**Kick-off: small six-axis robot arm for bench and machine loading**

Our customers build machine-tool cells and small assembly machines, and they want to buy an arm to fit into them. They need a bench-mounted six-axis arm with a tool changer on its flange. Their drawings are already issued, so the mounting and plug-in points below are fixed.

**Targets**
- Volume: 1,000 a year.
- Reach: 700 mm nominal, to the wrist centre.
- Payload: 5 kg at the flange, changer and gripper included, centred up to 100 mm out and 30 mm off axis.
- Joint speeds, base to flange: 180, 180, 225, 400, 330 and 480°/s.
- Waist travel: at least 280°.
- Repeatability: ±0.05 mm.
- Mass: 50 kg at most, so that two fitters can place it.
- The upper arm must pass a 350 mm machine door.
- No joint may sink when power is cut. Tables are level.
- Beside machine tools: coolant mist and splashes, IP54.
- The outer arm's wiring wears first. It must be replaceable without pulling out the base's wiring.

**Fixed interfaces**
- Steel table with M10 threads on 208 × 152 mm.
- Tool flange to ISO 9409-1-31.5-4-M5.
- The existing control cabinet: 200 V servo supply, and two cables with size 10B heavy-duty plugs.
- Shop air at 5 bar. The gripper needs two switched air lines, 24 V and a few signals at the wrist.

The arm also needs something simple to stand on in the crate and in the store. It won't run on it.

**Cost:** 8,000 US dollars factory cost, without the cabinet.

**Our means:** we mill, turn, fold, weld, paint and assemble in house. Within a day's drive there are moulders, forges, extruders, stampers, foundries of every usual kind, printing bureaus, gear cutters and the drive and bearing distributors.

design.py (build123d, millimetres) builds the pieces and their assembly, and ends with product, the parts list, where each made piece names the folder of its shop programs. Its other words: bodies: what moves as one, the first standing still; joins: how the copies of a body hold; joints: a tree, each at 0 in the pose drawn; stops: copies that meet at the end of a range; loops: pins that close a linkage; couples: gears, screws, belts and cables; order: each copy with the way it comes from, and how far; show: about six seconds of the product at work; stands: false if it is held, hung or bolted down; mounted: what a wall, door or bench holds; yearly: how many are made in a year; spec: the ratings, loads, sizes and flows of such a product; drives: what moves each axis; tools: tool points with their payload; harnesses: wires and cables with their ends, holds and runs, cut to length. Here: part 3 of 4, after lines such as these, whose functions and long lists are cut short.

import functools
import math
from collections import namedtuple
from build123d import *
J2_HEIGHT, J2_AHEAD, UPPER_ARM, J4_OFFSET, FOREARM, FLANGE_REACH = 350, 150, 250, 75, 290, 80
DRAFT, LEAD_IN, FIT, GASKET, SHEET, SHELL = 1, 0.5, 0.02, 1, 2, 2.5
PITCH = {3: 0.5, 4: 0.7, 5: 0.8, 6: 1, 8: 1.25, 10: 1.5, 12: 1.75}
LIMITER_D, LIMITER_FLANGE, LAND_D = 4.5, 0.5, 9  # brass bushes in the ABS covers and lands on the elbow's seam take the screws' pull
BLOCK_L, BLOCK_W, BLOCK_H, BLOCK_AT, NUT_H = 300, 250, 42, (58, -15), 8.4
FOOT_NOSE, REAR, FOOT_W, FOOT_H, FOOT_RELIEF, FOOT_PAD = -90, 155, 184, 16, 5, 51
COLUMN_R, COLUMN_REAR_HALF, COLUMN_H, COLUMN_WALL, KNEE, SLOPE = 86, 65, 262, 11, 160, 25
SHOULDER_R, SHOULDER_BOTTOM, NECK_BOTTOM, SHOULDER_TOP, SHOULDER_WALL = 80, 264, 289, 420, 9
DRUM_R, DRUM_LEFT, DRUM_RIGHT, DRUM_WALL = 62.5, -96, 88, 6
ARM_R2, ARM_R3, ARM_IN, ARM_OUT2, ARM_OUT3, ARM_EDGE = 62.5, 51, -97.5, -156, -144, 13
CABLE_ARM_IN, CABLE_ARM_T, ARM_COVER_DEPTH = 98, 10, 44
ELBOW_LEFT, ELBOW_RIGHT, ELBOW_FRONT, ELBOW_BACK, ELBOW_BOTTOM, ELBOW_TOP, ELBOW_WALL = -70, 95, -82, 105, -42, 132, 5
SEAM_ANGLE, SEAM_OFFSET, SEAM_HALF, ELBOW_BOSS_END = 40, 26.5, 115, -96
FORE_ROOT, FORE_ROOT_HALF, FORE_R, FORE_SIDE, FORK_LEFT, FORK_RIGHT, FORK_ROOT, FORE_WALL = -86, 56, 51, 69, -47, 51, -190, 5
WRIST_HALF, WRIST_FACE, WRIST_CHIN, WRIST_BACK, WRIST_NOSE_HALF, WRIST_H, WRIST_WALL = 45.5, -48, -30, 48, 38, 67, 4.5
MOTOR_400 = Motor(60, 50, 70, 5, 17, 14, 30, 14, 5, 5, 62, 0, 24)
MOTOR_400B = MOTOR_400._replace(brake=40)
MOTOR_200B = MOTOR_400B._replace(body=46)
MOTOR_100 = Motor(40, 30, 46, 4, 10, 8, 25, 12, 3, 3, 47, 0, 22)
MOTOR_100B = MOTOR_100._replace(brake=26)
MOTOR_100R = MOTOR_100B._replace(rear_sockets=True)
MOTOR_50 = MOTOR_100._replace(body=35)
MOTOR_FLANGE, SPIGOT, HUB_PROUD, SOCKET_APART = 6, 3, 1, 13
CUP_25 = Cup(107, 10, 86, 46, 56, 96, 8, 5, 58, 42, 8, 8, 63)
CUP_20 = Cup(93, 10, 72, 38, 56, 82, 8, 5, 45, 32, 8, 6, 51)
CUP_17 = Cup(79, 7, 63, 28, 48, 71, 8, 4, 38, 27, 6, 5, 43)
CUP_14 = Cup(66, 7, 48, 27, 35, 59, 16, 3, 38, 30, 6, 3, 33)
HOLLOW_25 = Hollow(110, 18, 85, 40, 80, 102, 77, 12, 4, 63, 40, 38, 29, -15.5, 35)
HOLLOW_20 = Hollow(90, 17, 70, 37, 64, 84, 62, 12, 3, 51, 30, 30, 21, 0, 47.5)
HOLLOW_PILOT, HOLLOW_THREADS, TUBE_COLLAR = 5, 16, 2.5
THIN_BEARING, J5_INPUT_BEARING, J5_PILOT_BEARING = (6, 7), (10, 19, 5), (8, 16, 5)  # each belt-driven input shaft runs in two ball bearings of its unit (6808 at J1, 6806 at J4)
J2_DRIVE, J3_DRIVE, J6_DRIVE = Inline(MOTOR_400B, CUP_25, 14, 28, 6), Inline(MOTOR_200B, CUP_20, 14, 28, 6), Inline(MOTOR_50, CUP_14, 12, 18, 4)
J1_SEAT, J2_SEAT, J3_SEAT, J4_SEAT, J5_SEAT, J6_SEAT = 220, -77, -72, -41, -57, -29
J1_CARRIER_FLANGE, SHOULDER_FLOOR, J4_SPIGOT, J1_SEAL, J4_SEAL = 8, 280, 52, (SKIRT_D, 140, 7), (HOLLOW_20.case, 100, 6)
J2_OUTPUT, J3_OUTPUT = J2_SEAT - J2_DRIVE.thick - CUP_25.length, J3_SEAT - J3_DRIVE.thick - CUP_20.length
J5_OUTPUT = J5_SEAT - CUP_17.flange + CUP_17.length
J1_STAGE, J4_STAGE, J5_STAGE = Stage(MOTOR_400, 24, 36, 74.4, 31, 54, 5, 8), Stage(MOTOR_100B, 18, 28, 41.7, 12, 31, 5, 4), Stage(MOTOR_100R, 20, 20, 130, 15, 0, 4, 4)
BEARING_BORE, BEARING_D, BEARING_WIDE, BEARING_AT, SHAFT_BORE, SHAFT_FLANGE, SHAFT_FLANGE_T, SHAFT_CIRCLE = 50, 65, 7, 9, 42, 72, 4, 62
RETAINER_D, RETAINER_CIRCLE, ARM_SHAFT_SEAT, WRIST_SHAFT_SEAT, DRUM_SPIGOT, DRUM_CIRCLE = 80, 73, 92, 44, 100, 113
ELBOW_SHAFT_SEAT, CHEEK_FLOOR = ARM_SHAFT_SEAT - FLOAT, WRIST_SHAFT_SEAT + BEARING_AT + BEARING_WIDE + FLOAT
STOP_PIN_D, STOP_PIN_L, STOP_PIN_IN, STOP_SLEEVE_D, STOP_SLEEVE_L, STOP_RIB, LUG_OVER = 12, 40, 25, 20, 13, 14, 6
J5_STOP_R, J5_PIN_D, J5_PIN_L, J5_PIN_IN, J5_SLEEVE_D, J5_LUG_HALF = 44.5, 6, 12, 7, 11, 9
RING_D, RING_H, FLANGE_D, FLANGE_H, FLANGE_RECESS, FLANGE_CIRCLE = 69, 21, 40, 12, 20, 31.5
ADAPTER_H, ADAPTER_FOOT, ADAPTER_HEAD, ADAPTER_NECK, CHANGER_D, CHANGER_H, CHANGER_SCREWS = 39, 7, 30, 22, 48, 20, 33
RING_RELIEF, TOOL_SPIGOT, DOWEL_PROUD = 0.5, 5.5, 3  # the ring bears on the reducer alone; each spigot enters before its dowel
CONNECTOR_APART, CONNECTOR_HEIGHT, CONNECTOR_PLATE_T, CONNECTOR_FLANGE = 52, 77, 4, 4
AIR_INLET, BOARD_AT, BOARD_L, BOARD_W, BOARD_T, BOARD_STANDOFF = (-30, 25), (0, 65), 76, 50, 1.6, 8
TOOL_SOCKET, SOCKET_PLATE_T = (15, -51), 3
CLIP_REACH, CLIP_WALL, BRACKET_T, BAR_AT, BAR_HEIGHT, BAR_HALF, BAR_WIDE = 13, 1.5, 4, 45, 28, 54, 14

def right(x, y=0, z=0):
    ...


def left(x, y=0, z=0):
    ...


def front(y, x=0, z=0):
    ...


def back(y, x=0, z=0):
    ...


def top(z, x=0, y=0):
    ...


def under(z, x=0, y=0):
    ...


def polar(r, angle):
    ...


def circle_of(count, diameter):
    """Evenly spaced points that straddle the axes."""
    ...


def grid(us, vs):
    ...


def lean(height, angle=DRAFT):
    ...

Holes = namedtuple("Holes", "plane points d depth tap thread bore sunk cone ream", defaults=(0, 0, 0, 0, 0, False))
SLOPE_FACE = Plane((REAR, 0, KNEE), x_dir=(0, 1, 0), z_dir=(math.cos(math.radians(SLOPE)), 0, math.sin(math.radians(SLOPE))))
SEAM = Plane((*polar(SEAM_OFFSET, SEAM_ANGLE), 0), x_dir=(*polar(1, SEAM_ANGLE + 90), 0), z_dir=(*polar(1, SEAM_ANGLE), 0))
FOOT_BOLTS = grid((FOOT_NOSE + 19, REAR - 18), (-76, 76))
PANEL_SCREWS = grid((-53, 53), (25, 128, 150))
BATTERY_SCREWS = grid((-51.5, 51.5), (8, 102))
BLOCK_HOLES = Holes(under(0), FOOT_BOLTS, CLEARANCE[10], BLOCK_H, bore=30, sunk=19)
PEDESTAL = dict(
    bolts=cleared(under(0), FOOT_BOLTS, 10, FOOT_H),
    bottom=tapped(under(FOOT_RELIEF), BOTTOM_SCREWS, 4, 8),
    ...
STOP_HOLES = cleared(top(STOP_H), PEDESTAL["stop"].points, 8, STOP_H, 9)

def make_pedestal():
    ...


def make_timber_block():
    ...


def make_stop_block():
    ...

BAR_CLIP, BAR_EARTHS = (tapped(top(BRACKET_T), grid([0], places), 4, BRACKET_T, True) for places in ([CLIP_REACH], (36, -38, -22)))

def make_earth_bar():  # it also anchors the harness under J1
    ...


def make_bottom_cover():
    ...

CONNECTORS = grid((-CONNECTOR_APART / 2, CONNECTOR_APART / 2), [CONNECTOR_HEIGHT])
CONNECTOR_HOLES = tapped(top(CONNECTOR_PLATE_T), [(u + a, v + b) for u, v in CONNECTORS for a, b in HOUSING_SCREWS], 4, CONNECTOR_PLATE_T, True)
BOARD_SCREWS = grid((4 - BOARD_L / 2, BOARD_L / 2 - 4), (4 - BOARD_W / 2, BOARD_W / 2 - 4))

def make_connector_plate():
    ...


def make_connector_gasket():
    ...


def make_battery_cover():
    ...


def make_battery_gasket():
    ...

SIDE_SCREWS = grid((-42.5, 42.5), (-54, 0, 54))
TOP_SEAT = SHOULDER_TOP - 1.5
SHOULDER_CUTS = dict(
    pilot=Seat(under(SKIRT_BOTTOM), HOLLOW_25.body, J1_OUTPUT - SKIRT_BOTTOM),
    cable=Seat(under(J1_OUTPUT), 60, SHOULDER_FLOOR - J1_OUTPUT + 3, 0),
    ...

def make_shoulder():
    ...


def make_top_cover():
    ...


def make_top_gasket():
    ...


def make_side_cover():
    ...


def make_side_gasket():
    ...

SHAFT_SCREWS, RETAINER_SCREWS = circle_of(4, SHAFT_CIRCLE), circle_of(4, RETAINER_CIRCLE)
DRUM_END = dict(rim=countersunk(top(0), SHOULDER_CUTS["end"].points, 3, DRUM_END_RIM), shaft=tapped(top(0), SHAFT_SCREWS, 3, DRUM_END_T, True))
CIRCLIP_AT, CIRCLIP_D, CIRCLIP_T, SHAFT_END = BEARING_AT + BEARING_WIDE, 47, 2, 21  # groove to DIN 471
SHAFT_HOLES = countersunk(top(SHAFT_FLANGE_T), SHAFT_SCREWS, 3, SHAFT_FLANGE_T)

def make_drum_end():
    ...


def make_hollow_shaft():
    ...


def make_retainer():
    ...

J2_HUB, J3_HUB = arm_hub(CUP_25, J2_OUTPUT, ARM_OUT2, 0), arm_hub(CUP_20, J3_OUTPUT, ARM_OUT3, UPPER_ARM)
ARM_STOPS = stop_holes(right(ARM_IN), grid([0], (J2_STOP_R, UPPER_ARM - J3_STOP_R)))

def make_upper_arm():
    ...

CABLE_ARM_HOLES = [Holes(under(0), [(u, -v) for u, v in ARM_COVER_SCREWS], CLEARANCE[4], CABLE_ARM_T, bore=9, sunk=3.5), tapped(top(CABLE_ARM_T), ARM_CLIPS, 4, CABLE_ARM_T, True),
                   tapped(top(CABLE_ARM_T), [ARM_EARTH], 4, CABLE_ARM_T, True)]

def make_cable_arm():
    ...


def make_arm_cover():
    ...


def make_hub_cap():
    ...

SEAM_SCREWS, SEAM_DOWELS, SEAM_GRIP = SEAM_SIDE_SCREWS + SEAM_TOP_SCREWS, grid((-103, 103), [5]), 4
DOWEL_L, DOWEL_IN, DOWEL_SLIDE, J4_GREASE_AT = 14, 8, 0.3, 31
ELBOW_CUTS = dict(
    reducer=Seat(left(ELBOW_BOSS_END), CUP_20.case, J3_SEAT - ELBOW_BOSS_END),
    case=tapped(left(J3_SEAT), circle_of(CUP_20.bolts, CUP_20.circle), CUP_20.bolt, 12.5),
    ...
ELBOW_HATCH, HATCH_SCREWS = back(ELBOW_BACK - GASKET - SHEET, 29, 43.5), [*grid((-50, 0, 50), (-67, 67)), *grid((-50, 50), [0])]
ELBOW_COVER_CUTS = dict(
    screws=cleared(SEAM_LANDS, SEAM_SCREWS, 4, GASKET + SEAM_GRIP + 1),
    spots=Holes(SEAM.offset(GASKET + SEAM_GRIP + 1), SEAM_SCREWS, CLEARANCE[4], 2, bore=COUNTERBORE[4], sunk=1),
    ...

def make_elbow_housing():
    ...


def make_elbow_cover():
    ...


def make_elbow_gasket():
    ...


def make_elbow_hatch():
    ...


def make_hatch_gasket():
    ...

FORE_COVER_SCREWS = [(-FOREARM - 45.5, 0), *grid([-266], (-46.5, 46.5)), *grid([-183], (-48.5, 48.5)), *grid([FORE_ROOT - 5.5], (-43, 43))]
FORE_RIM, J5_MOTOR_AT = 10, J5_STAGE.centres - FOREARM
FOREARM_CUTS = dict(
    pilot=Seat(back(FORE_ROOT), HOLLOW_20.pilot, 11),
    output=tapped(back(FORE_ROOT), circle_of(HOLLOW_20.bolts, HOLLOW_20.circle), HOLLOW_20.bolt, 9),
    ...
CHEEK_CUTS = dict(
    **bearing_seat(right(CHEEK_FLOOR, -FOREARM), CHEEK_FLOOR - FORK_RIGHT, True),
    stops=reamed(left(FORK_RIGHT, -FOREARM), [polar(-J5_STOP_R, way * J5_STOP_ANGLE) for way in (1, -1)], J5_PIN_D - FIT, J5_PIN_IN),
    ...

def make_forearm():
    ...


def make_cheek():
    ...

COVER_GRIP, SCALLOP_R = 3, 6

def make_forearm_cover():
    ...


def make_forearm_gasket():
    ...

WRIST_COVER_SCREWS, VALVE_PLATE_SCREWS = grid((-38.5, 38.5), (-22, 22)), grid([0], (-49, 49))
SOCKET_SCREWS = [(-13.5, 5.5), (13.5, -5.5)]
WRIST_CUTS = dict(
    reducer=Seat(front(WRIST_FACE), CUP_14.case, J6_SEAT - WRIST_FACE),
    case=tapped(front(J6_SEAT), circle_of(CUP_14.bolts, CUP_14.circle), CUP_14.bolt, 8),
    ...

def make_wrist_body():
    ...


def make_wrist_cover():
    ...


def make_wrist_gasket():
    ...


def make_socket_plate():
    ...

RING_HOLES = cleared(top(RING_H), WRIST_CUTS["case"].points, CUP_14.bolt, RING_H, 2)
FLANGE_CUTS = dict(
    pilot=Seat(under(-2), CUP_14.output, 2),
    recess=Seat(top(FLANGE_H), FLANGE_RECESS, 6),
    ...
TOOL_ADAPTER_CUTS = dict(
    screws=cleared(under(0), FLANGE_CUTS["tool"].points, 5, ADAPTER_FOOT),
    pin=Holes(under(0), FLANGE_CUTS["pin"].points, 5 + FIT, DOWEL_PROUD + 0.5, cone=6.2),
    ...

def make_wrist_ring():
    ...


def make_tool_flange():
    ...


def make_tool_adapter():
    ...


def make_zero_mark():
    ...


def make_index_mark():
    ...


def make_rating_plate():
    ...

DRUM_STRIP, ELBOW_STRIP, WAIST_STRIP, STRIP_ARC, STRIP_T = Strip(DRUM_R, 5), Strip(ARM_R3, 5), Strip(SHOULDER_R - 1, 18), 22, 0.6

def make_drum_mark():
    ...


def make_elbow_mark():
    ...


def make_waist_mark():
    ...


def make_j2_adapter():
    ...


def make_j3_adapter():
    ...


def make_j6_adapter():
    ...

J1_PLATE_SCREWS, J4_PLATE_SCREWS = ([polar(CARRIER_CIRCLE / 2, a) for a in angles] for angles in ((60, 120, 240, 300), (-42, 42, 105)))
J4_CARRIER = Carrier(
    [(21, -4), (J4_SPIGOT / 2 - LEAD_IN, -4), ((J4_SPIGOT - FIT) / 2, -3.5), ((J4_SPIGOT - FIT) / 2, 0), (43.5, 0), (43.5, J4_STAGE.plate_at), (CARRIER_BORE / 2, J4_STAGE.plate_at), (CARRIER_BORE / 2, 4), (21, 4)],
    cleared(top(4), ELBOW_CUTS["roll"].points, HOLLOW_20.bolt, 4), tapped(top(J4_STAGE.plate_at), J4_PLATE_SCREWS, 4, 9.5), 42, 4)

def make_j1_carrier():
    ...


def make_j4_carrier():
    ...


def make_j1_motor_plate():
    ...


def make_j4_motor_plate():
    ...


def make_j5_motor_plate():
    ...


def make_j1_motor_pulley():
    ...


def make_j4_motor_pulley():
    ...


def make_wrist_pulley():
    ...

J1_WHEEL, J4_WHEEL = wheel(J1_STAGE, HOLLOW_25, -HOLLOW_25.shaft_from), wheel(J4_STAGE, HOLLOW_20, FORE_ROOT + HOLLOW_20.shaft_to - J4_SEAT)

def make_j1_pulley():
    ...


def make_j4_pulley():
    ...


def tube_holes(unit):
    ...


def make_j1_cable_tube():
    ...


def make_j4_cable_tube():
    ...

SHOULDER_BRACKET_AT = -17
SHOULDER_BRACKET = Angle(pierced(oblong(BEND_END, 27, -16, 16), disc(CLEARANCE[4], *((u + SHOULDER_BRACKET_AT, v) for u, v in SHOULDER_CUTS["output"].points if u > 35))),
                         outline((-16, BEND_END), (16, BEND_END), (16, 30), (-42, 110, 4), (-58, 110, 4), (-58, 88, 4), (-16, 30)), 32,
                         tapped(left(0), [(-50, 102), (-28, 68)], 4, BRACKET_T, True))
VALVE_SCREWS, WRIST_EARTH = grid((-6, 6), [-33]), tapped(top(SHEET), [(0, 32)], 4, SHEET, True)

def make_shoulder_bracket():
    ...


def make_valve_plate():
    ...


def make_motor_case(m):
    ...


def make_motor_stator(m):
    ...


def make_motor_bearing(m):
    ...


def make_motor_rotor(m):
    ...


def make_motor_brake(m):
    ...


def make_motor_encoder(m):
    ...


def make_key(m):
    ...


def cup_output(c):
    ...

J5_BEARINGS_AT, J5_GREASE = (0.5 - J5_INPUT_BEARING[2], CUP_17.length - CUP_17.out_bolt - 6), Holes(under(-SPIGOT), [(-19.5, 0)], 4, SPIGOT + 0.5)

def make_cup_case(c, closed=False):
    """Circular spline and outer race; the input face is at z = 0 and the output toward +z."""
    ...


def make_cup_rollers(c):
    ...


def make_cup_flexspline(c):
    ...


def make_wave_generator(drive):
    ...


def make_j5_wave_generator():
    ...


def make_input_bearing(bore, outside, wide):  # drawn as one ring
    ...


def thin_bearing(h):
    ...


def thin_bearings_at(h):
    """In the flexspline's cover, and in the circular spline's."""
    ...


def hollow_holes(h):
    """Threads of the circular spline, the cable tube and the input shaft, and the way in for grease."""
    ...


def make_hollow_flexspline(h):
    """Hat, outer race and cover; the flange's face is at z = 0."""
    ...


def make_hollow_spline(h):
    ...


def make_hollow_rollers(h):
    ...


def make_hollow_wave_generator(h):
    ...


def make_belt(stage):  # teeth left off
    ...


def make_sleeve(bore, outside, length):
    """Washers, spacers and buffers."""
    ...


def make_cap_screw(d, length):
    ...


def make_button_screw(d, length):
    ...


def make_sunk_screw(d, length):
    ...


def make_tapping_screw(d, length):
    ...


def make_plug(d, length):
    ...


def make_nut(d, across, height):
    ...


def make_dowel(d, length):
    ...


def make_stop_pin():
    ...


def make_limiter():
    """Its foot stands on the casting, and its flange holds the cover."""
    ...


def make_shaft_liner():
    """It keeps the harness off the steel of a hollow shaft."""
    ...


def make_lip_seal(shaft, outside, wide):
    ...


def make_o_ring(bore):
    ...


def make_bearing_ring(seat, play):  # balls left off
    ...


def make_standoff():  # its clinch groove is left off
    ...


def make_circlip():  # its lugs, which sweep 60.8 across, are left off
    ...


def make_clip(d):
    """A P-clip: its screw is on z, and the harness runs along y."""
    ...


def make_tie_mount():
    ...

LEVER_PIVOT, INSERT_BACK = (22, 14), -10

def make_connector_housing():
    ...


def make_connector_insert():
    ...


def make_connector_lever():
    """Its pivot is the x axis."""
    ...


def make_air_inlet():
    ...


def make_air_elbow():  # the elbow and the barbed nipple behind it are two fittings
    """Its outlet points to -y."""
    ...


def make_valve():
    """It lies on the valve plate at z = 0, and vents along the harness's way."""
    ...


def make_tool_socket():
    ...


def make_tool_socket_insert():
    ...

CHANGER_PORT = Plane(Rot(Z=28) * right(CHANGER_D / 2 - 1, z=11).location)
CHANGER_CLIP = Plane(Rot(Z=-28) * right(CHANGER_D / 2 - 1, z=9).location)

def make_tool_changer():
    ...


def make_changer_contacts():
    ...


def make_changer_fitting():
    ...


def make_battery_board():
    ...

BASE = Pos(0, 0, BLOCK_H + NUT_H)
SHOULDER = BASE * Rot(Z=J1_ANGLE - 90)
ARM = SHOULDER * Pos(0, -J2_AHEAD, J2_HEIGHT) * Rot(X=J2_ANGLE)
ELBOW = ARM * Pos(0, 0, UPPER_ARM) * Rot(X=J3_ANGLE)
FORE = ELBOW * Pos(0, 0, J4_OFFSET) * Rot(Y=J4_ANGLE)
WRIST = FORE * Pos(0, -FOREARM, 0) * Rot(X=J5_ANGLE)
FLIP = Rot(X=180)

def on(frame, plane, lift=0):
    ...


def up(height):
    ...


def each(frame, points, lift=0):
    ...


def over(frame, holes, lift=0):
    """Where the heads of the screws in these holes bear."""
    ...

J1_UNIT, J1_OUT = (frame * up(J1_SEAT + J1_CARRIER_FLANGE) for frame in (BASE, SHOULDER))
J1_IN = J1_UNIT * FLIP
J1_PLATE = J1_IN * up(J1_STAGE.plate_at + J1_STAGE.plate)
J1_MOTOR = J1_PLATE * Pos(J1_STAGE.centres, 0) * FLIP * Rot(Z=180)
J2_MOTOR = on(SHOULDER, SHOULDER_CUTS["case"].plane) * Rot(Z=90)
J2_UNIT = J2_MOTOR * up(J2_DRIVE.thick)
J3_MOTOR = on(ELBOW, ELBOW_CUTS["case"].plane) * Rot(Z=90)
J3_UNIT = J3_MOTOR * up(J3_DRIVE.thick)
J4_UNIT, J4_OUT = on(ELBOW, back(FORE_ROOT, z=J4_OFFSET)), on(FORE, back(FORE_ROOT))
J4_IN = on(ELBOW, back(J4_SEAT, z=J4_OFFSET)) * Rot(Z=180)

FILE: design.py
J4_PLATE = J4_IN * up(J4_STAGE.plate_at + J4_STAGE.plate)
J4_MOTOR = J4_PLATE * Pos(J4_STAGE.centres, 0) * FLIP * Rot(Z=180)
J5_IN = on(FORE, left(J5_SEAT, -FOREARM)) * Rot(Z=180)
J5_UNIT = J5_IN * up(CUP_17.flange) * FLIP
J5_MOTOR = on(FORE, left(J5_SEAT, J5_MOTOR_AT))
J6_MOTOR = on(WRIST, front(J6_SEAT)) * Rot(Z=180)
J6_UNIT = J6_MOTOR * up(J6_DRIVE.thick)
TOOL = on(WRIST, front(-FLANGE_REACH))
CHANGER = TOOL * up(ADAPTER_H)
J1_TUBE_AT, J4_TUBE_AT = J1_OUT * up(HOLLOW_25.length), on(J4_OUT, under(-HOLLOW_PILOT))
CONNECTOR_PLATE, BATTERY_COVER = on(BASE, right(REAR), GASKET), on(BASE, SLOPE_FACE, GASKET)
HOUSINGS = each(CONNECTOR_PLATE, CONNECTORS, CONNECTOR_PLATE_T)
BOARD = BATTERY_COVER * Pos(*BOARD_AT, SHEET - BOARD_STANDOFF) * FLIP
INLET = BATTERY_COVER * Pos(*AIR_INLET, SHEET)
CABLE_ARM = on(ARM, right(CABLE_ARM_IN))
SHAFTS = [on(SHOULDER, right(ARM_SHAFT_SEAT, -J2_AHEAD, J2_HEIGHT)), on(ELBOW, right(ELBOW_SHAFT_SEAT)), on(WRIST, right(WRIST_SHAFT_SEAT))]
RETAINERS = [*each(CABLE_ARM, grid([0], (0, UPPER_ARM)), CABLE_ARM_T), on(FORE, right(CHEEK_FLOOR, -FOREARM))]
FORE_COVERS = [on(FORE * Rot(Y=turn), right(FORE_SIDE), GASKET) for turn in (0, 180)]
WRIST_REAR = on(WRIST, back(WRIST_BACK))
VALVE = on(WRIST, front(WRIST_BACK))
SOCKET_PLATE = on(WRIST, WRIST_CUTS["plate"].plane)
PORTS = over(WRIST, WRIST_CUTS["ports"])
TIE_MOUNTS = over(WRIST, WRIST_CUTS["mounts"])[1:]
STOP_PINS, J5_STOP_PINS = over(SHOULDER, SHOULDER_CUTS["stop"]) + over(ARM, ARM_STOPS), over(FORE, CHEEK_CUTS["stops"])
WRIST_STUDS = [*over(WRIST, WRIST_CUTS["upper"]), *over(WRIST, WRIST_CUTS["lower"])]  # they guard the nose
FLANK_ANGLE = math.degrees(math.atan2(COLUMN_REAR_HALF, REAR) + math.acos(COLUMN_R / math.hypot(REAR, COLUMN_REAR_HALF)))
RATING_PLATE = on(BASE * Rot(Z=-FLANK_ANGLE) * Pos(COLUMN_R + 0.05, 0, FOOT_H) * Rot(Y=-DRAFT), right(0, 78, 26))
ZERO_MARKS = [on(FORE, top(FORE_ROOT_HALF + 5, y=FORE_ROOT - 5)), on(FORE, front(-FOREARM - FORE_R - 2, FORK_LEFT - 5)) * Rot(Z=-90), on(WRIST, front(WRIST_FACE, -38)) * Rot(Z=90)]
# Each axis from J1 to J5 has a pair of marks; they are stuck on in line while the mastering fixture holds the arm at zero.
DRUM_MARKS = [on(frame, front(0, x)) * Rot(Z=-90) * up(DRUM_R)
              for frame, x in ((SHOULDER * Pos(0, -J2_AHEAD, J2_HEIGHT), DRUM_LEFT + 0.5), (ARM, ARM_IN - DRUM_STRIP.wide))]
ELBOW_MARKS = [on(frame * Rot(X=-45), top(ARM_R3, x)) * Rot(Z=-90) for frame, x in ((ELBOW, ELBOW_BOSS_END + 0.5), (ARM * up(UPPER_ARM), ARM_IN - ELBOW_STRIP.wide))]
WAIST_MARK_ANGLE, J4_INDEX_AT = 30, ELBOW_FRONT + 7
WAIST_MARK = on(SHOULDER * Rot(Z=WAIST_MARK_ANGLE) * Pos(SHOULDER_R, 0, J2_HEIGHT) * Rot(Y=DRAFT) * Pos(-WAIST_STRIP.radius, 0) * Rot(Z=-STRIP_ARC / 2),
                right(WAIST_STRIP.radius, z=SHOULDER_BOTTOM + 1 - J2_HEIGHT))
INDEX_MARKS = [BASE * Rot(Z=WAIST_MARK_ANGLE) * Pos(0, -SHOULDER_R - 0.5, COLUMN_H),
               ELBOW * Pos(0, J4_INDEX_AT, ELBOW_TOP - lean(SEAM_OFFSET - polar(J4_INDEX_AT, SEAM_ANGLE)[1])) * Rot(Z=SEAM_ANGLE) * Rot(Y=-DRAFT) * Rot(Z=180 - SEAM_ANGLE)]
# Each reducer is topped up by syringe at a port of its own; the two large service plugs only close sight holes
GREASE_PLUGS = [*over(J1_OUT, hollow_holes(HOLLOW_25)["grease"]), *over(ARM, J2_HUB["grease"]), *over(ARM, J3_HUB["grease"]),
                *over(ELBOW, ELBOW_CUTS["grease"]), *over(TOOL * up(-FLANGE_H), FLANGE_CUTS["grease"])]
EARTH_BAR = on(BASE, PEDESTAL["bar"].plane, -PEDESTAL["bar"].sunk)
SHOULDER_BRACKET_PLACE = SHOULDER * Pos(SHOULDER_BRACKET_AT, 0, SHOULDER_FLOOR) * Rot(Z=180)
SPACER, BUFFER_H, BIG_WASHER, SMALL_WASHER, SPRING_WASHER, LARGE_CLIP, MEDIUM_CLIP, SMALL_CLIP = 10, 6, 1.5, 1, 2.2, 13, 12, 9.5
# Earth screws: three on the earth bar, then one on each link. Their seats, and those of the plates that carry them, are masked from paint.
EARTHS = [*over(EARTH_BAR, BAR_EARTHS), over(SHOULDER_BRACKET_PLACE, SHOULDER_BRACKET.clips)[1], *over(CABLE_ARM, CABLE_ARM_HOLES[2]),
          *over(ELBOW, ELBOW_COVER_CUTS["earth"]), *over(FORE, CHEEK_CUTS["earth"]), *over(WRIST_REAR, WRIST_EARTH)]
EARTHED, RING_TERMINAL, LOCK_WASHER = ["pedestal"] * 3 + ["shoulder", "cable arm", "elbow", "forearm", "wrist"], 0.8, 0.5

# Gaskets: the face that each is stuck to, and that face's casting and body
SIDE_FACE, HATCH_FACE = on(SHOULDER, SHOULDER_CUTS["side"].plane), on(ELBOW, ELBOW_HATCH)
GASKETS = {
    "Connector gasket-1": (on(BASE, right(REAR)), "Pedestal", "pedestal"),
    "Battery gasket-1": (on(BASE, SLOPE_FACE), "Pedestal", "pedestal"),
    "Top gasket-1": (SHOULDER * up(TOP_SEAT), "Shoulder", "shoulder"),
    "Side gasket-1": (SIDE_FACE, "Shoulder", "shoulder"),
    "Hatch gasket-1": (HATCH_FACE, "Elbow cover", "elbow"),
    "Elbow gasket-1": (on(ELBOW, SEAM), "Elbow housing", "elbow"),
    **{f"Forearm gasket-{k + 1}": (FORE_COVERS[k] * up(-GASKET), casting, "forearm") for k, casting in enumerate(("Cheek", "Forearm"))},
    "Wrist gasket-1": (WRIST_REAR, "Wrist body", "wrist"),
}
LIMITERS = [(cover, place) for cover, points in (("Forearm cover-1", FORE_COVER_SCREWS), ("Forearm cover-2", FORE_COVER_SCREWS), ("Wrist cover-1", WRIST_COVER_SCREWS))
            for place in each(GASKETS[cover.replace("cover", "gasket")][0], points)]


def bedded(name):
    return [face for copy, (face, *_) in GASKETS.items() if copy.startswith(name)]


# Harness clips, from the pedestal to the forearm; each screw faces an opening
J1_CLIP = over(EARTH_BAR, BAR_CLIP)[0] * Rot(Z=-90)
SHOULDER_CLIP = over(SHOULDER_BRACKET_PLACE, SHOULDER_BRACKET.clips, SPACER)[0] * Rot(Z=90)
ARM_CLIP = over(CABLE_ARM, CABLE_ARM_HOLES[1], SPACER)[0] * Rot(Z=180)
ELBOW_IN_CLIP, ELBOW_OUT_CLIP = (over(ELBOW, ELBOW_COVER_CUTS[name])[0] * Rot(Z=-90) for name in ("clip_in", "clip_out"))
CHEEK_CLIP = over(FORE, CHEEK_CUTS["clip"], SPACER)[0] * Rot(Z=-90)


def hub(frame, motor):
    return frame * up(motor.reach - motor.seat)


def key_at(frame, motor):
    return hub(frame, motor) * Pos(motor.shaft / 2 - 0.6 * motor.key, 0, 2)


def tip(frame, motor, lift=0):
    return frame * up(motor.reach + HUB_PROUD + lift)


def motor_screws(frame, motor):
    return each(frame * FLIP, circle_of(4, motor.circle), MOTOR_FLANGE)


LARGE_SHAFTS, SMALL_SHAFTS = [J1_MOTOR, J2_MOTOR, J3_MOTOR], [J4_MOTOR, J5_MOTOR, J5_IN, J6_MOTOR]

# ==== Screws: standard, thread, length, the body or bodies that carry them, places
# All in metal get threadlocker, which also seals the through holes, but for the earth screws, the grease plugs and those on ABS covers, which go in dry.
# The reducers' output faces and the socket plate are bedded in liquid gasket. A bead of neutral silicone seals the arm cover to the cable arm's edge.
CAP, BUTTON, SUNK, PLUG, TAPPING = "ISO4762 M", "ISO7380 M", "ISO10642 M", "ISO4026 M", "TAPPING "
SCREW_MAKERS = {CAP: make_cap_screw, BUTTON: make_button_screw, SUNK: make_sunk_screw, PLUG: make_plug, TAPPING: make_tapping_screw}

SCREWS = {
    "Foot bolt": (CAP, 10, 60, ["pedestal"], each(BASE, FOOT_BOLTS, FOOT_H - 1 + SPRING_WASHER)),
    "Bottom screw": (BUTTON, 4, 8, ["pedestal"], over(BASE, PEDESTAL["bottom"], SHEET)),
    "Panel screw": (BUTTON, 4, 10, ["pedestal"], each(CONNECTOR_PLATE, PANEL_SCREWS, CONNECTOR_PLATE_T)),
    "Connector screw": (CAP, 4, 8, ["pedestal"], over(CONNECTOR_PLATE, CONNECTOR_HOLES, CONNECTOR_FLANGE)),
    "Battery cover screw": (BUTTON, 4, 8, ["pedestal"], each(BATTERY_COVER, BATTERY_SCREWS, SHEET)),
    "Board screw": (BUTTON, 3, 6, ["pedestal"], each(BOARD, BOARD_SCREWS, BOARD_T)),
    "Stop screw": (CAP, 8, 30, ["pedestal"], over(on(BASE, PEDESTAL["stop"].plane), STOP_HOLES)),
    "Service plug": (PLUG, 12, 8, ["pedestal", "elbow"], over(BASE, PEDESTAL["plug"], 1) + over(ELBOW, ELBOW_CUTS["plug"], 1)),
    "Grease plug": (PLUG, 4, 4, ["shoulder", "upper arm", "upper arm", "elbow", "flange"], GREASE_PLUGS),
    "J5 grease screw": (BUTTON, 4, 4, ["forearm"], over(J5_UNIT, J5_GREASE)),
    "J1 case screw": (CAP, 4, 35, ["pedestal"], over(BASE, PEDESTAL["case"], J1_CARRIER_FLANGE + HOLLOW_25.flange)),
    "J1 pulley screw": (CAP, 3, 30, ["J1 input"], over(J1_IN, J1_WHEEL.holes)),
    "J1 motor screw": (CAP, 5, 12, ["pedestal"], motor_screws(J1_MOTOR, MOTOR_400)),
    "J1 plate screw": (CAP, 4, 12, ["pedestal"], each(J1_PLATE, J1_PLATE_SCREWS)),
    "J1 output screw": (CAP, 4, 20, ["shoulder"], each(SHOULDER, sorted(SHOULDER_CUTS["output"].points)[2:], SHOULDER_FLOOR)),
    "Shoulder bracket screw": (CAP, 4, 25, ["shoulder"], each(SHOULDER, sorted(SHOULDER_CUTS["output"].points)[:2], SHOULDER_FLOOR + BRACKET_T)),
    "Tube screw": (BUTTON, 3, 6, ["shoulder", "forearm"], over(J1_TUBE_AT, tube_holes(HOLLOW_25)) + over(J4_TUBE_AT, tube_holes(HOLLOW_20))),
    "Bar screw": (CAP, 4, 10, ["pedestal"], over(BASE, PEDESTAL["bar"], BRACKET_T)),
    "Large centre bolt": (CAP, 5, 12, ["J1 motor", "J2 motor", "J3 motor"], [tip(f, MOTOR_400, BIG_WASHER) for f in LARGE_SHAFTS]),
    "Small centre bolt": (CAP, 3, 10, ["J4 motor", "J5 motor", "J5 input", "J6 motor"], [tip(f, MOTOR_100, SMALL_WASHER) for f in SMALL_SHAFTS]),
    "Top cover screw": (BUTTON, 3, 8, ["shoulder"], over(SHOULDER, SHOULDER_CUTS["top"], GASKET + SHEET)),
    "Side cover screw": (BUTTON, 3, 8, ["shoulder"], each(SIDE_FACE, SIDE_SCREWS, GASKET + SHEET)),
    "Hatch screw": (BUTTON, 3, 8, ["elbow"], each(HATCH_FACE, HATCH_SCREWS, GASKET + SHEET)),
    "J2 motor screw": (CAP, 5, 16, ["shoulder"], motor_screws(J2_MOTOR, MOTOR_400)),
    "J2 case screw": (CAP, 5, 35, ["shoulder"], each(J2_UNIT, SHOULDER_CUTS["case"].points, CUP_25.flange)),
    "J2 output screw": (CAP, 8, 20, ["upper arm"], over(ARM, J2_HUB["bolts"])),
    "Drum end screw": (SUNK, 3, 10, ["shoulder"], over(SHAFTS[0], DRUM_END["rim"])),
    "Shaft screw": (SUNK, 3, 10, ["shoulder", "elbow", "wrist"], [p for f in SHAFTS for p in over(f, SHAFT_HOLES)]),
    "Retainer screw": (BUTTON, 3, 8, ["cable arm", "cable arm", "forearm"], [p for f in RETAINERS for p in each(f, RETAINER_SCREWS, SHEET)]),
    "Hub cap screw": (BUTTON, 3, 8, ["upper arm"], over(ARM, J2_HUB["screws"], SHEET) + over(ARM, J3_HUB["screws"], SHEET)),
    "Arm cover screw": (TAPPING, 4.2, 19, ["cable arm"], over(CABLE_ARM, CABLE_ARM_HOLES[0])),
    "J3 motor screw": (CAP, 5, 16, ["elbow"], motor_screws(J3_MOTOR, MOTOR_400)),
    "J3 case screw": (CAP, 5, 35, ["elbow"], each(J3_UNIT, ELBOW_CUTS["case"].points, CUP_20.flange)),
    "J3 output screw": (CAP, 6, 20, ["upper arm"], over(ARM, J3_HUB["bolts"])),
    "Seam screw": (CAP, 4, 12, ["elbow"], over(ELBOW, ELBOW_CUTS["seam"], GASKET + SEAM_GRIP)),
    "Elbow top screw": (CAP, 4, 16, ["elbow"], over(ELBOW, ELBOW_CUTS["stud"], SPACER)),
    "J4 case screw": (CAP, 3, 20, ["elbow"], over(J4_IN, J4_CARRIER.seat)),
    "J4 pulley screw": (CAP, 3, 25, ["J4 input"], over(J4_IN, J4_WHEEL.holes)),
    "J4 motor screw": (CAP, 4, 10, ["elbow"], motor_screws(J4_MOTOR, MOTOR_100)),
    "J4 plate screw": (CAP, 4, 12, ["elbow"], each(J4_PLATE, J4_PLATE_SCREWS)),
    "J4 output screw": (CAP, 3, 25, ["forearm"], over(FORE, FOREARM_CUTS["output"], HOLLOW_20.flange)),
    "J5 case screw": (CAP, 4, 16, ["forearm"], over(FORE, FOREARM_CUTS["case"], CUP_17.flange)),
    "J5 motor screw": (CAP, 4, 10, ["forearm"], motor_screws(J5_MOTOR, MOTOR_100)),
    "J5 plate screw": (CAP, 4, 12, ["forearm"], over(FORE, FOREARM_CUTS["motor"], J5_STAGE.plate)),
    "J5 output screw": (CAP, 5, 16, ["wrist"], over(WRIST, WRIST_CUTS["spots"])),
    "Cheek screw": (CAP, 5, 20, ["forearm"], over(FORE, CHEEK_CUTS["screws"])),
    "Forearm cover screw": (CAP, 3, 10, ["forearm"], [p for f in FORE_COVERS for p in each(f, FORE_COVER_SCREWS, COVER_GRIP + LIMITER_FLANGE)]),
    "J6 motor screw": (CAP, 4, 16, ["wrist"], motor_screws(J6_MOTOR, MOTOR_50)),
    "Ring screw": (CAP, 3, 45, ["wrist"], over(on(WRIST, front(WRIST_FACE)), RING_HOLES)),
    "Flange screw": (CAP, 3, 12, ["flange"], over(TOOL * up(-FLANGE_H), FLANGE_CUTS["output"])),
    "Wrist cover screw": (CAP, 3, 10, ["wrist"], each(WRIST_REAR, WRIST_COVER_SCREWS, GASKET + COVER_GRIP + LIMITER_FLANGE)),
    "Valve screw": (BUTTON, 3, 8, ["wrist"], each(WRIST_REAR, VALVE_SCREWS + VALVE_PLATE_SCREWS, SHEET)),
    "Socket plate screw": (CAP, 3, 10, ["wrist"], each(SOCKET_PLATE, SOCKET_SCREWS, SOCKET_PLATE_T)),
    "Port plug": (PLUG, 5, 8, ["wrist"], [place * up(2) for place in PORTS[2:]]),
    "Buffer screw": (CAP, 4, 10, ["wrist"], [place * up(BUFFER_H) for place in WRIST_STUDS]),
    "Mount screw": (CAP, 4, 8, ["wrist"], [place * up(3) for place in TIE_MOUNTS]),
    "Adapter screw": (CAP, 5, 12, ["flange"], each(TOOL, FLANGE_CUTS["tool"].points, ADAPTER_FOOT)),
    "Changer screw": (CAP, 4, 20, ["flange"], each(CHANGER, TOOL_ADAPTER_CUTS["changer"].points, CHANGER_H - 7)),
    "Short clip screw": (BUTTON, 4, 6, ["pedestal", "flange"], [f * up(CLIP_WALL) for f in (J1_CLIP, on(CHANGER, CHANGER_CLIP))]),
    "Post screw": (BUTTON, 4, 10, ["elbow"], [f * up(CLIP_WALL) for f in (ELBOW_IN_CLIP, ELBOW_OUT_CLIP)]),
    "Clip screw": (BUTTON, 4, 16, ["shoulder", "cable arm", "forearm"], [f * up(CLIP_WALL) for f in (SHOULDER_CLIP, ARM_CLIP, CHEEK_CLIP)]),
    "Earth screw": (BUTTON, 4, 8, EARTHED, [place * up(RING_TERMINAL + LOCK_WASHER) for place in EARTHS]),
}


def screws(name):
    standard, d, length, _, places = SCREWS[name]
    return copies(places, SCREW_MAKERS[standard](d, length))


def copies(places, piece):
    return [place * piece for place in places]


if __name__ == "__main__":
    assembly = Compound(children=[
        BASE * make_pedestal(),  # Pedestal-1
        Location() * make_timber_block(),  # Timber block-1
        on(BASE, PEDESTAL["stop"].plane) * make_stop_block(),  # Stop block-1
        on(BASE, under(FOOT_RELIEF)) * make_bottom_cover(),  # Bottom cover-1
        CONNECTOR_PLATE * make_connector_plate(),  # Connector plate-1
        *copies(bedded("Connector"), make_connector_gasket()),  # Connector gasket
        BATTERY_COVER * make_battery_cover(),  # Battery cover-1
        *copies(bedded("Battery"), make_battery_gasket()),  # Battery gasket
        BOARD * make_battery_board(),  # Battery board-1
        RATING_PLATE * make_rating_plate(),  # Rating plate-1
        J1_IN * make_j1_carrier(),  # J1 carrier-1
        J1_IN * make_j1_pulley(),  # J1 pulley-1
        J1_IN * up(J1_STAGE.plate_at) * make_j1_motor_plate(),  # J1 motor plate-1
        hub(J1_MOTOR, MOTOR_400) * make_j1_motor_pulley(),  # J1 motor pulley-1
        J1_TUBE_AT * up(TUBE_COLLAR) * FLIP * make_j1_cable_tube(),  # J1 cable tube-1
        EARTH_BAR * make_earth_bar(),  # Earth bar-1
        SHOULDER * make_shoulder(),  # Shoulder-1
        SHOULDER_BRACKET_PLACE * make_shoulder_bracket(),  # Shoulder bracket-1
        SHOULDER * up(TOP_SEAT + GASKET) * make_top_cover(),  # Top cover-1
        *copies(bedded("Top"), make_top_gasket()),  # Top gasket
        SIDE_FACE * up(GASKET) * make_side_cover(),  # Side cover-1
        *copies(bedded("Side"), make_side_gasket()),  # Side gasket
        J2_MOTOR * make_j2_adapter(),  # J2 adapter-1
        SHAFTS[0] * make_drum_end(),  # Drum end-1
        *copies(SHAFTS, make_hollow_shaft()),  # Hollow shaft
        *copies(RETAINERS, make_retainer()),  # Retainer
        *copies(DRUM_MARKS, make_drum_mark()),  # Drum mark
        *copies(ELBOW_MARKS, make_elbow_mark()),  # Elbow mark
        WAIST_MARK * make_waist_mark(),  # Waist mark-1
        *copies(INDEX_MARKS, make_index_mark()),  # Index mark
        ARM * make_upper_arm(),  # Upper arm-1
        *copies([on(ARM, h["screws"].plane) for h in (J2_HUB, J3_HUB)], make_hub_cap()),  # Hub cap
        CABLE_ARM * make_cable_arm(),  # Cable arm-1
        CABLE_ARM * make_arm_cover(),  # Arm cover-1
        ELBOW * make_elbow_housing(),  # Elbow housing-1
        ELBOW * make_elbow_cover(),  # Elbow cover-1
        *copies(bedded("Elbow"), make_elbow_gasket()),  # Elbow gasket
        HATCH_FACE * up(GASKET) * make_elbow_hatch(),  # Elbow hatch-1
        *copies(bedded("Hatch"), make_hatch_gasket()),  # Hatch gasket
        J3_MOTOR * make_j3_adapter(),  # J3 adapter-1
        J4_IN * make_j4_carrier(),  # J4 carrier-1
        J4_IN * make_j4_pulley(),  # J4 pulley-1
        J4_IN * up(J4_STAGE.plate_at) * make_j4_motor_plate(),  # J4 motor plate-1
        J4_TUBE_AT * up(TUBE_COLLAR) * FLIP * make_j4_cable_tube(),  # J4 cable tube-1
        hub(J4_MOTOR, MOTOR_100) * make_j4_motor_pulley(),  # J4 motor pulley-1
        *copies([hub(J5_MOTOR, MOTOR_100), tip(J5_IN, MOTOR_100) * FLIP], make_wrist_pulley()),  # Wrist pulley
        FORE * make_forearm(),  # Forearm-1
        FORE * make_cheek(),  # Cheek-1
        J5_MOTOR * make_j5_motor_plate(),  # J5 motor plate-1
        *copies(FORE_COVERS, make_forearm_cover()),  # Forearm cover
        *copies(bedded("Forearm"), make_forearm_gasket()),  # Forearm gasket
        *copies(ZERO_MARKS, make_zero_mark()),  # Zero mark
        WRIST * make_wrist_body(),  # Wrist body-1
        WRIST_REAR * up(GASKET) * make_wrist_cover(),  # Wrist cover-1
        *copies(bedded("Wrist"), make_wrist_gasket()),  # Wrist gasket
        WRIST_REAR * make_valve_plate(),  # Valve plate-1
        SOCKET_PLATE * make_socket_plate(),  # Socket plate-1
        J6_MOTOR * make_j6_adapter(),  # J6 adapter-1
        on(WRIST, front(WRIST_FACE)) * make_wrist_ring(),  # Wrist ring-1
        TOOL * up(-FLANGE_H) * make_tool_flange(),  # Tool flange-1
        TOOL * make_tool_adapter(),  # Tool adapter-1
        J1_MOTOR * make_motor_case(MOTOR_400),  # J1 motor case-1
        J1_MOTOR * make_motor_stator(MOTOR_400),  # J1 stator-1
        J1_MOTOR * make_motor_rotor(MOTOR_400),  # J1 rotor-1
        J1_MOTOR * make_motor_encoder(MOTOR_400),  # J1 encoder-1
        *copies([J1_MOTOR * up(z) for z in (-8, 2 - MOTOR_400.body)], make_motor_bearing(MOTOR_400)),  # J1 motor bearing
        J2_MOTOR * make_motor_case(MOTOR_400B),  # J2 motor case-1
        J2_MOTOR * make_motor_stator(MOTOR_400B),  # J2 stator-1
        J2_MOTOR * make_motor_rotor(MOTOR_400B),  # J2 rotor-1
        J2_MOTOR * make_motor_encoder(MOTOR_400B),  # J2 encoder-1
        J2_MOTOR * make_motor_brake(MOTOR_400B),  # J2 brake-1
        *copies([J2_MOTOR * up(z) for z in (-8, 2 - MOTOR_400B.body)], make_motor_bearing(MOTOR_400B)),  # J2 motor bearing
        J3_MOTOR * make_motor_case(MOTOR_200B),  # J3 motor case-1
        J3_MOTOR * make_motor_stator(MOTOR_200B),  # J3 stator-1
        J3_MOTOR * make_motor_rotor(MOTOR_200B),  # J3 rotor-1
        J3_MOTOR * make_motor_encoder(MOTOR_200B),  # J3 encoder-1
        J3_MOTOR * make_motor_brake(MOTOR_200B),  # J3 brake-1
        *copies([J3_MOTOR * up(z) for z in (-8, 2 - MOTOR_200B.body)], make_motor_bearing(MOTOR_200B)),  # J3 motor bearing
        J4_MOTOR * make_motor_case(MOTOR_100B),  # J4 motor case-1
        J4_MOTOR * make_motor_stator(MOTOR_100B),  # J4 stator-1
        J4_MOTOR * make_motor_rotor(MOTOR_100B),  # J4 rotor-1
        J4_MOTOR * make_motor_encoder(MOTOR_100B),  # J4 encoder-1
        J4_MOTOR * make_motor_brake(MOTOR_100B),  # J4 brake-1
        *copies([J4_MOTOR * up(z) for z in (-8, 2 - MOTOR_100.body)], make_motor_bearing(MOTOR_100)),  # J4 motor bearing
        J5_MOTOR * make_motor_case(MOTOR_100R),  # J5 motor case-1
        J5_MOTOR * make_motor_stator(MOTOR_100R),  # J5 stator-1
        J5_MOTOR * make_motor_rotor(MOTOR_100R),  # J5 rotor-1
        J5_MOTOR * make_motor_encoder(MOTOR_100R),  # J5 encoder-1
        J5_MOTOR * make_motor_brake(MOTOR_100R),  # J5 brake-1
        *copies([J5_MOTOR * up(z) for z in (-8, 2 - MOTOR_100.body)], make_motor_bearing(MOTOR_100)),  # J5 motor bearing
        J6_MOTOR * make_motor_case(MOTOR_50),  # J6 motor case-1
        J6_MOTOR * make_motor_stator(MOTOR_50),  # J6 stator-1
        J6_MOTOR * make_motor_rotor(MOTOR_50),  # J6 rotor-1
        J6_MOTOR * make_motor_encoder(MOTOR_50),  # J6 encoder-1
        *copies([J6_MOTOR * up(z) for z in (-8, 2 - MOTOR_50.body)], make_motor_bearing(MOTOR_50)),  # J6 motor bearing
        J1_UNIT * make_hollow_flexspline(HOLLOW_25),  # J1 flexspline-1
        J1_OUT * make_hollow_spline(HOLLOW_25),  # J1 circular spline-1
        J1_UNIT * make_hollow_rollers(HOLLOW_25),  # J1 crossed rollers-1
        J1_UNIT * make_hollow_wave_generator(HOLLOW_25),  # J1 wave generator-1
        *copies([J1_UNIT * up(z) for z in thin_bearings_at(HOLLOW_25)], make_input_bearing(*thin_bearing(HOLLOW_25))),  # J1 input bearing
        J4_OUT * make_hollow_flexspline(HOLLOW_20),  # J4 flexspline-1
        J4_UNIT * make_hollow_spline(HOLLOW_20),  # J4 circular spline-1
        J4_OUT * make_hollow_rollers(HOLLOW_20),  # J4 crossed rollers-1
        J4_UNIT * make_hollow_wave_generator(HOLLOW_20),  # J4 wave generator-1
        *copies([J4_UNIT * up(z) for z in thin_bearings_at(HOLLOW_20)], make_input_bearing(*thin_bearing(HOLLOW_20))),  # J4 input bearing
        J2_UNIT * make_cup_case(CUP_25),  # J2 circular spline-1
        on(ARM, left(J2_OUTPUT), -CUP_25.length) * make_cup_flexspline(CUP_25),  # J2 flexspline-1
        J2_UNIT * make_cup_rollers(CUP_25),  # J2 crossed rollers-1
        J2_UNIT * make_wave_generator(J2_DRIVE),  # J2 wave generator-1
        J3_UNIT * make_cup_case(CUP_20),  # J3 circular spline-1
        on(ARM, left(J3_OUTPUT, z=UPPER_ARM), -CUP_20.length) * make_cup_flexspline(CUP_20),  # J3 flexspline-1
        J3_UNIT * make_cup_rollers(CUP_20),  # J3 crossed rollers-1
        J3_UNIT * make_wave_generator(J3_DRIVE),  # J3 wave generator-1
        J5_UNIT * make_cup_case(CUP_17, closed=True),  # J5 circular spline-1
        on(WRIST, right(J5_OUTPUT), -CUP_17.length) * make_cup_flexspline(CUP_17),  # J5 flexspline-1
        J5_UNIT * make_cup_rollers(CUP_17),  # J5 crossed rollers-1
        J5_UNIT * make_j5_wave_generator(),  # J5 wave generator-1
        J5_UNIT * up(J5_BEARINGS_AT[0]) * make_input_bearing(*J5_INPUT_BEARING),  # J5 input bearing-1
        J5_UNIT * up(J5_BEARINGS_AT[1]) * make_input_bearing(*J5_PILOT_BEARING),  # J5 pilot bearing-1
        J6_UNIT * make_cup_case(CUP_14),  # J6 circular spline-1
        TOOL * up(-FLANGE_H - CUP_14.length) * make_cup_flexspline(CUP_14),  # J6 flexspline-1
        J6_UNIT * make_cup_rollers(CUP_14),  # J6 crossed rollers-1
        J6_UNIT * make_wave_generator(J6_DRIVE),  # J6 wave generator-1
        J1_IN * up(J1_STAGE.belt_at) * make_belt(J1_STAGE),  # J1 belt-1
        J4_IN * up(J4_STAGE.belt_at) * make_belt(J4_STAGE),  # J4 belt-1
        J5_IN * up(J5_STAGE.belt_at) * make_belt(J5_STAGE),  # J5 belt-1
        *copies([key_at(f, MOTOR_400) for f in LARGE_SHAFTS], make_key(MOTOR_400)),  # Large key
        *copies([key_at(f, MOTOR_100) for f in SMALL_SHAFTS], make_key(MOTOR_100)),  # Small key
        *copies([tip(f, MOTOR_400) for f in LARGE_SHAFTS], make_sleeve(5.3, 20, BIG_WASHER)),  # Large shaft washer
        *copies([tip(f, MOTOR_100) for f in SMALL_SHAFTS], make_sleeve(3.2, 12, SMALL_WASHER)),  # Small shaft washer
        *copies([f * up(SPIGOT + 0.2) for f in (J2_MOTOR, J3_MOTOR)], make_lip_seal(MOTOR_400.journal, J2_DRIVE.seal, J2_DRIVE.seal_wide)),  # Motor shaft seal
        J6_MOTOR * up(SPIGOT + 0.2) * make_lip_seal(MOTOR_50.journal, J6_DRIVE.seal, J6_DRIVE.seal_wide),  # J6 shaft seal-1
        *copies([f * up(-0.6) for f in (J2_UNIT, J3_UNIT)], make_o_ring(CUP_25.pilot)),  # Reducer O-ring
        J6_UNIT * up(-0.6) * make_o_ring(CUP_14.pilot),  # J6 O-ring-1
        BASE * up(COLUMN_H - 0.5) * FLIP * make_lip_seal(*J1_SEAL),  # J1 lip seal-1
        on(ELBOW, back(ELBOW_FRONT + 0.5, z=J4_OFFSET)) * make_lip_seal(*J4_SEAL),  # J4 lip seal-1
        *copies([f * up(BEARING_AT) for f in SHAFTS], make_bearing_ring(BEARING_BORE, 0)),  # Bearing inner ring
        *copies([f * up(BEARING_AT) for f in SHAFTS], make_bearing_ring(BEARING_D, 0.03)),  # Bearing outer ring
        *copies([f * up(CIRCLIP_AT) for f in SHAFTS], make_circlip()),  # Circlip
        *copies(SHAFTS, make_shaft_liner()),  # Shaft liner
        *copies(over(ELBOW, ELBOW_CUTS["dowels"], -DOWEL_IN) + over(FORE, FOREARM_CUTS["dowels"], -DOWEL_IN), make_dowel(4, DOWEL_L)),  # Dowel
        TOOL * Pos(FLANGE_CIRCLE / 2, 0, -7) * make_dowel(5, 10),  # Tool dowel-1
        over(TOOL, TOOL_ADAPTER_CUTS["dowel"], DOWEL_PROUD - 8)[0] * make_dowel(4, 8),  # Changer dowel-1
        *copies(each(BASE, FOOT_BOLTS, -NUT_H) + each(up(BLOCK_HOLES.sunk - 2), FOOT_BOLTS, -NUT_H), make_nut(10, 16, NUT_H)),  # Foot nut
        *copies(each(up(BLOCK_HOLES.sunk - 2), FOOT_BOLTS), make_sleeve(10.5, 20, 2)),  # Foot washer
        *copies(each(BASE, FOOT_BOLTS, FOOT_H - 1), make_sleeve(10.2, 18, SPRING_WASHER)),  # Foot spring washer
        over(ELBOW, ELBOW_CUTS["stud"])[0] * make_sleeve(4.3, 6, SPACER),  # Top spacer-1
        *copies([place for _, place in LIMITERS], make_limiter()),  # M3 limiter
        *copies([place * up(RING_TERMINAL) for place in EARTHS], make_sleeve(4.3, 8, LOCK_WASHER)),  # Earth lock washer
        *copies(HOUSINGS, make_connector_housing()),  # Connector housing

        *copies(HOUSINGS, make_connector_insert()),  # Connector insert
        *copies([f * Rot(Z=turn) * Pos(0, *LEVER_PIVOT) for f in HOUSINGS for turn in (0, 180)], make_connector_lever()),  # Connector lever
        *copies(each(BOARD, BOARD_SCREWS, -BOARD_STANDOFF), make_standoff()),  # Standoff
        INLET * make_air_inlet(),  # Air inlet-1
        INLET * up(-SHEET - 5) * make_nut(12, 15, 5),  # Inlet nut-1
        *copies([place * Rot(Z=turn) for place, turn in zip(PORTS, (48, 0))], make_air_elbow()),  # Air elbow
        VALVE * make_valve(),  # Valve-1
        SOCKET_PLATE * up(SOCKET_PLATE_T) * make_tool_socket(),  # Tool socket-1
        SOCKET_PLATE * up(SOCKET_PLATE_T) * make_tool_socket_insert(),  # Tool socket insert-1
        *copies(TIE_MOUNTS, make_tie_mount()),  # Tie mount
        *copies([f * up(-STOP_PIN_IN) for f in STOP_PINS], make_stop_pin()),  # Stop pin
        *copies(STOP_PINS, make_sleeve(STOP_PIN_D - 0.3, STOP_SLEEVE_D, STOP_SLEEVE_L)),  # Stop sleeve
        *copies([f * up(-J5_PIN_IN) for f in J5_STOP_PINS], make_dowel(J5_PIN_D, J5_PIN_L)),  # J5 stop pin
        *copies(J5_STOP_PINS, make_sleeve(J5_PIN_D - 0.2, J5_SLEEVE_D, J5_PIN_L - J5_PIN_IN)),  # J5 stop sleeve
        *copies(WRIST_STUDS, make_sleeve(4.2, 9, BUFFER_H)),  # Buffer
        *copies([J1_CLIP, SHOULDER_CLIP, on(CHANGER, CHANGER_CLIP)], make_clip(LARGE_CLIP)),  # Large clip
        *copies([ARM_CLIP, ELBOW_IN_CLIP], make_clip(MEDIUM_CLIP)),  # Medium clip
        *copies([ELBOW_OUT_CLIP, CHEEK_CLIP], make_clip(SMALL_CLIP)),  # Small clip
        *copies([f * up(-SPACER) for f in (SHOULDER_CLIP, ARM_CLIP, CHEEK_CLIP)], make_sleeve(4.3, 8, SPACER)),  # Spacer
        CHANGER * make_tool_changer(),  # Tool changer-1
        CHANGER * make_changer_contacts(),  # Changer contacts-1
        on(CHANGER, CHANGER_PORT) * make_changer_fitting(),  # Changer fitting-1
        *screws("Foot bolt"),  # Foot bolt
        *screws("Bottom screw"),  # Bottom screw
        *screws("Panel screw"),  # Panel screw
        *screws("Connector screw"),  # Connector screw
        *screws("Battery cover screw"),  # Battery cover screw
        *screws("Board screw"),  # Board screw
        *screws("Stop screw"),  # Stop screw
        *screws("Service plug"),  # Service plug
        *screws("J1 case screw"),  # J1 case screw
        *screws("J1 pulley screw"),  # J1 pulley screw
        *screws("J1 motor screw"),  # J1 motor screw
        *screws("J1 plate screw"),  # J1 plate screw
        *screws("J1 output screw"),  # J1 output screw
        *screws("Shoulder bracket screw"),  # Shoulder bracket screw
        *screws("Tube screw"),  # Tube screw
        *screws("Bar screw"),  # Bar screw
        *screws("Large centre bolt"),  # Large centre bolt
        *screws("Small centre bolt"),  # Small centre bolt
        *screws("Top cover screw"),  # Top cover screw
        *screws("Side cover screw"),  # Side cover screw
        *screws("Hatch screw"),  # Hatch screw
        *screws("J2 motor screw"),  # J2 motor screw
        *screws("J2 case screw"),  # J2 case screw
        *screws("J2 output screw"),  # J2 output screw
        *screws("Drum end screw"),  # Drum end screw
        *screws("Shaft screw"),  # Shaft screw
        *screws("Retainer screw"),  # Retainer screw
        *screws("Hub cap screw"),  # Hub cap screw
        *screws("Arm cover screw"),  # Arm cover screw
        *screws("J3 motor screw"),  # J3 motor screw
        *screws("J3 case screw"),  # J3 case screw
        *screws("J3 output screw"),  # J3 output screw
        *screws("Seam screw"),  # Seam screw
        *screws("Elbow top screw"),  # Elbow top screw
        *screws("J4 case screw"),  # J4 case screw
        *screws("J4 pulley screw"),  # J4 pulley screw
        *screws("J4 motor screw"),  # J4 motor screw
        *screws("J4 plate screw"),  # J4 plate screw
        *screws("J4 output screw"),  # J4 output screw
        *screws("J5 case screw"),  # J5 case screw
        *screws("J5 motor screw"),  # J5 motor screw
        *screws("J5 plate screw"),  # J5 plate screw
        *screws("J5 output screw"),  # J5 output screw
        *screws("Cheek screw"),  # Cheek screw
        *screws("Forearm cover screw"),  # Forearm cover screw
        *screws("J6 motor screw"),  # J6 motor screw
        *screws("Ring screw"),  # Ring screw
        *screws("Flange screw"),  # Flange screw
        *screws("Wrist cover screw"),  # Wrist cover screw
        *screws("Valve screw"),  # Valve screw
        *screws("Socket plate screw"),  # Socket plate screw
        *screws("Port plug"),  # Port plug
        *screws("Grease plug"),  # Grease plug
        *screws("J5 grease screw"),  # J5 grease screw
        *screws("Buffer screw"),  # Buffer screw
        *screws("Mount screw"),  # Mount screw
        *screws("Adapter screw"),  # Adapter screw
        *screws("Changer screw"),  # Changer screw
        *screws("Short clip screw"),  # Short clip screw
        *screws("Clip screw"),  # Clip screw
        *screws("Earth screw"),  # Earth screw
        *screws("Post screw"),  # Post screw
    ])


# ==== The product
def spot(frame, x=0, y=0, z=0):
    return [round(v, 4) for v in (frame * Pos(x, y, z)).position]


def way(frame, x=0, y=0, z=1):
    return [round(v, 7) for v in (frame * Pos(x, y, z)).position - frame.position]


def some(name, first, last):
    return [f"{name}-{k}" for k in range(first, last + 1)]


def one(*names):
    return [name if name.rpartition("-")[2].isdigit() else name + "-1" for name in names]


def made(material, finish, *names):
    return {name: {"folder": name.lower().replace(" ", "_"), "material": material, "finish": finish} for name in names}


def bought(what, finish, material, grams, **more):
    return {"bought": what, "finish": finish, "material": material, "grams": grams, **more}


def threads(*patterns):
    return [{"male": False, "d": h.d, "pitch": PITCH[h.d], "from": spot(h.plane.location, u, v), "to": spot(h.plane.location, u, v, -h.depth)} for h in patterns for u, v in h.points]


def thread(d, pitch, z0, z1, male=True):
    return [{"male": male, "d": d, "pitch": pitch, "from": [0, 0, z0], "to": [0, 0, z1]}]


def motor_pieces(axis, m, watts, grams):
    holds, brake_grams = {60: (1.5, 600), 40: (0.32, 200)}[m.frame]
    what = f"AC servo motor 200 V {watts} W, 6000 rpm at most, {m.frame} mm frame, with absolute encoder" + (f" and 24 V {holds} N m spring brake" if m.brake else "") + f" ({axis})"
    return {f"{axis} motor case": bought(what, "black paint", "aluminium", round(0.28 * grams)),
            f"{axis} stator": bought(what, "copper", "steel", round(0.3 * grams)),
            f"{axis} rotor": bought(what, "steel", "steel", round(0.26 * grams), threads=threads(Holes(top(m.reach), [(0, 0)], m.centre_bolt, 12))),
            f"{axis} motor bearing": bought(what, "steel", "steel", round(0.02 * grams)),
            f"{axis} encoder": bought(what, "red plastic", "PBT", round(0.12 * grams)),
            **({f"{axis} brake": bought(what, "dark grey paint", "steel", brake_grams)} if m.brake else {})}


def reducer_pieces(axis, what, grams, spline=(), flexspline=(), generator=(), **bearings):
    what = f"strain wave reducer {what}, with crossed roller bearing"
    return {f"{axis} circular spline": bought(what, "blackened steel", "steel", grams[0], threads=threads(*spline)),
            f"{axis} flexspline": bought(what, "steel", "steel", grams[1], threads=threads(*flexspline)),
            f"{axis} crossed rollers": bought(what, "steel", "steel", grams[2]),
            f"{axis} wave generator": bought(what, "steel", "steel", grams[3], threads=threads(*generator)),
            **{f"{axis} {name} bearing": bought(what, "steel", "steel", mass) for name, mass in bearings.items()}}


YELLOW, J1_THREADS, J4_THREADS = "#ecc400 paint", hollow_holes(HOLLOW_25), hollow_holes(HOLLOW_20)
CONNECTOR, SOCKET, CHANGER_UNIT = "heavy-duty bulkhead connector 10B, 42 contacts 250 V 10 A", "round panel socket M12, 8 contacts", "pneumatic tool changer 5 kg, robot side, locked by spring and opened by air"
PIECES = {
    **made("aluminium A356", YELLOW, "Pedestal", "Shoulder", "Upper arm", "Elbow housing", "Elbow cover", "Forearm", "Cheek", "Wrist body"),
    **made("ABS", "#ecc400 plastic", "Arm cover", "Forearm cover", "Wrist cover"),
    **made("aluminium 6061-T6", YELLOW, "Cable arm", "Drum end"),
    **made("aluminium 6061-T6", "aluminium", "J1 carrier", "J4 carrier", "J2 adapter", "J3 adapter", "J6 adapter", "J1 pulley", "J4 pulley", "J1 motor pulley", "J4 motor pulley", "Wrist pulley", "Tool adapter"),
    **made("steel C45", "blackened steel", "Hollow shaft", "Wrist ring", "Tool flange", "Stop block"),
    **made("steel DC01", YELLOW, "Bottom cover", "Battery cover", "Top cover", "Side cover", "Elbow hatch", "Hub cap"),
    **made("steel DC01", "zinc steel", "Retainer", "Valve plate", "Socket plate"),
    **made("mild steel S235", "zinc steel", "J1 motor plate", "J4 motor plate", "J5 motor plate", "Earth bar", "Shoulder bracket"),
    **made("mild steel S235", YELLOW, "Connector plate"),
    **made("aluminium 5052-H32", "aluminium", "Rating plate", "Zero mark", "Index mark", "Drum mark", "Elbow mark"),
    **made("aluminium 5052-H32", "#34342c paint", "Waist mark"),
    **made("foam", "black rubber", "Elbow gasket", "Forearm gasket", "Wrist gasket"),
    **made("rubber NBR", "black rubber", "Connector gasket", "Battery gasket", "Top gasket", "Side gasket", "Hatch gasket"),
    **made("acetal (POM)", "white plastic", "J1 cable tube", "J4 cable tube"),
    **made("acacia", "walnut", "Timber block"),
    **made("FR4", "green", "Battery board"),
    **motor_pieces("J1", MOTOR_400, 400, 1100), **motor_pieces("J2", MOTOR_400B, 400, 1100), **motor_pieces("J3", MOTOR_200B, 200, 800),
    **motor_pieces("J4", MOTOR_100B, 100, 400), **motor_pieces("J5", MOTOR_100R, 100, 400), **motor_pieces("J6", MOTOR_50, 50, 300),
    **reducer_pieces("J1", "size 25, hollow shaft in two shielded ball bearings 6808, 80:1", (860, 704, 55, 400), [J1_THREADS[k] for k in ("body", "tube", "grease")], [], [J1_THREADS["shaft"]], input=33),
    **reducer_pieces("J2", "size 25, 120:1", (980, 320, 55, 210), [], [cup_output(CUP_25)]),
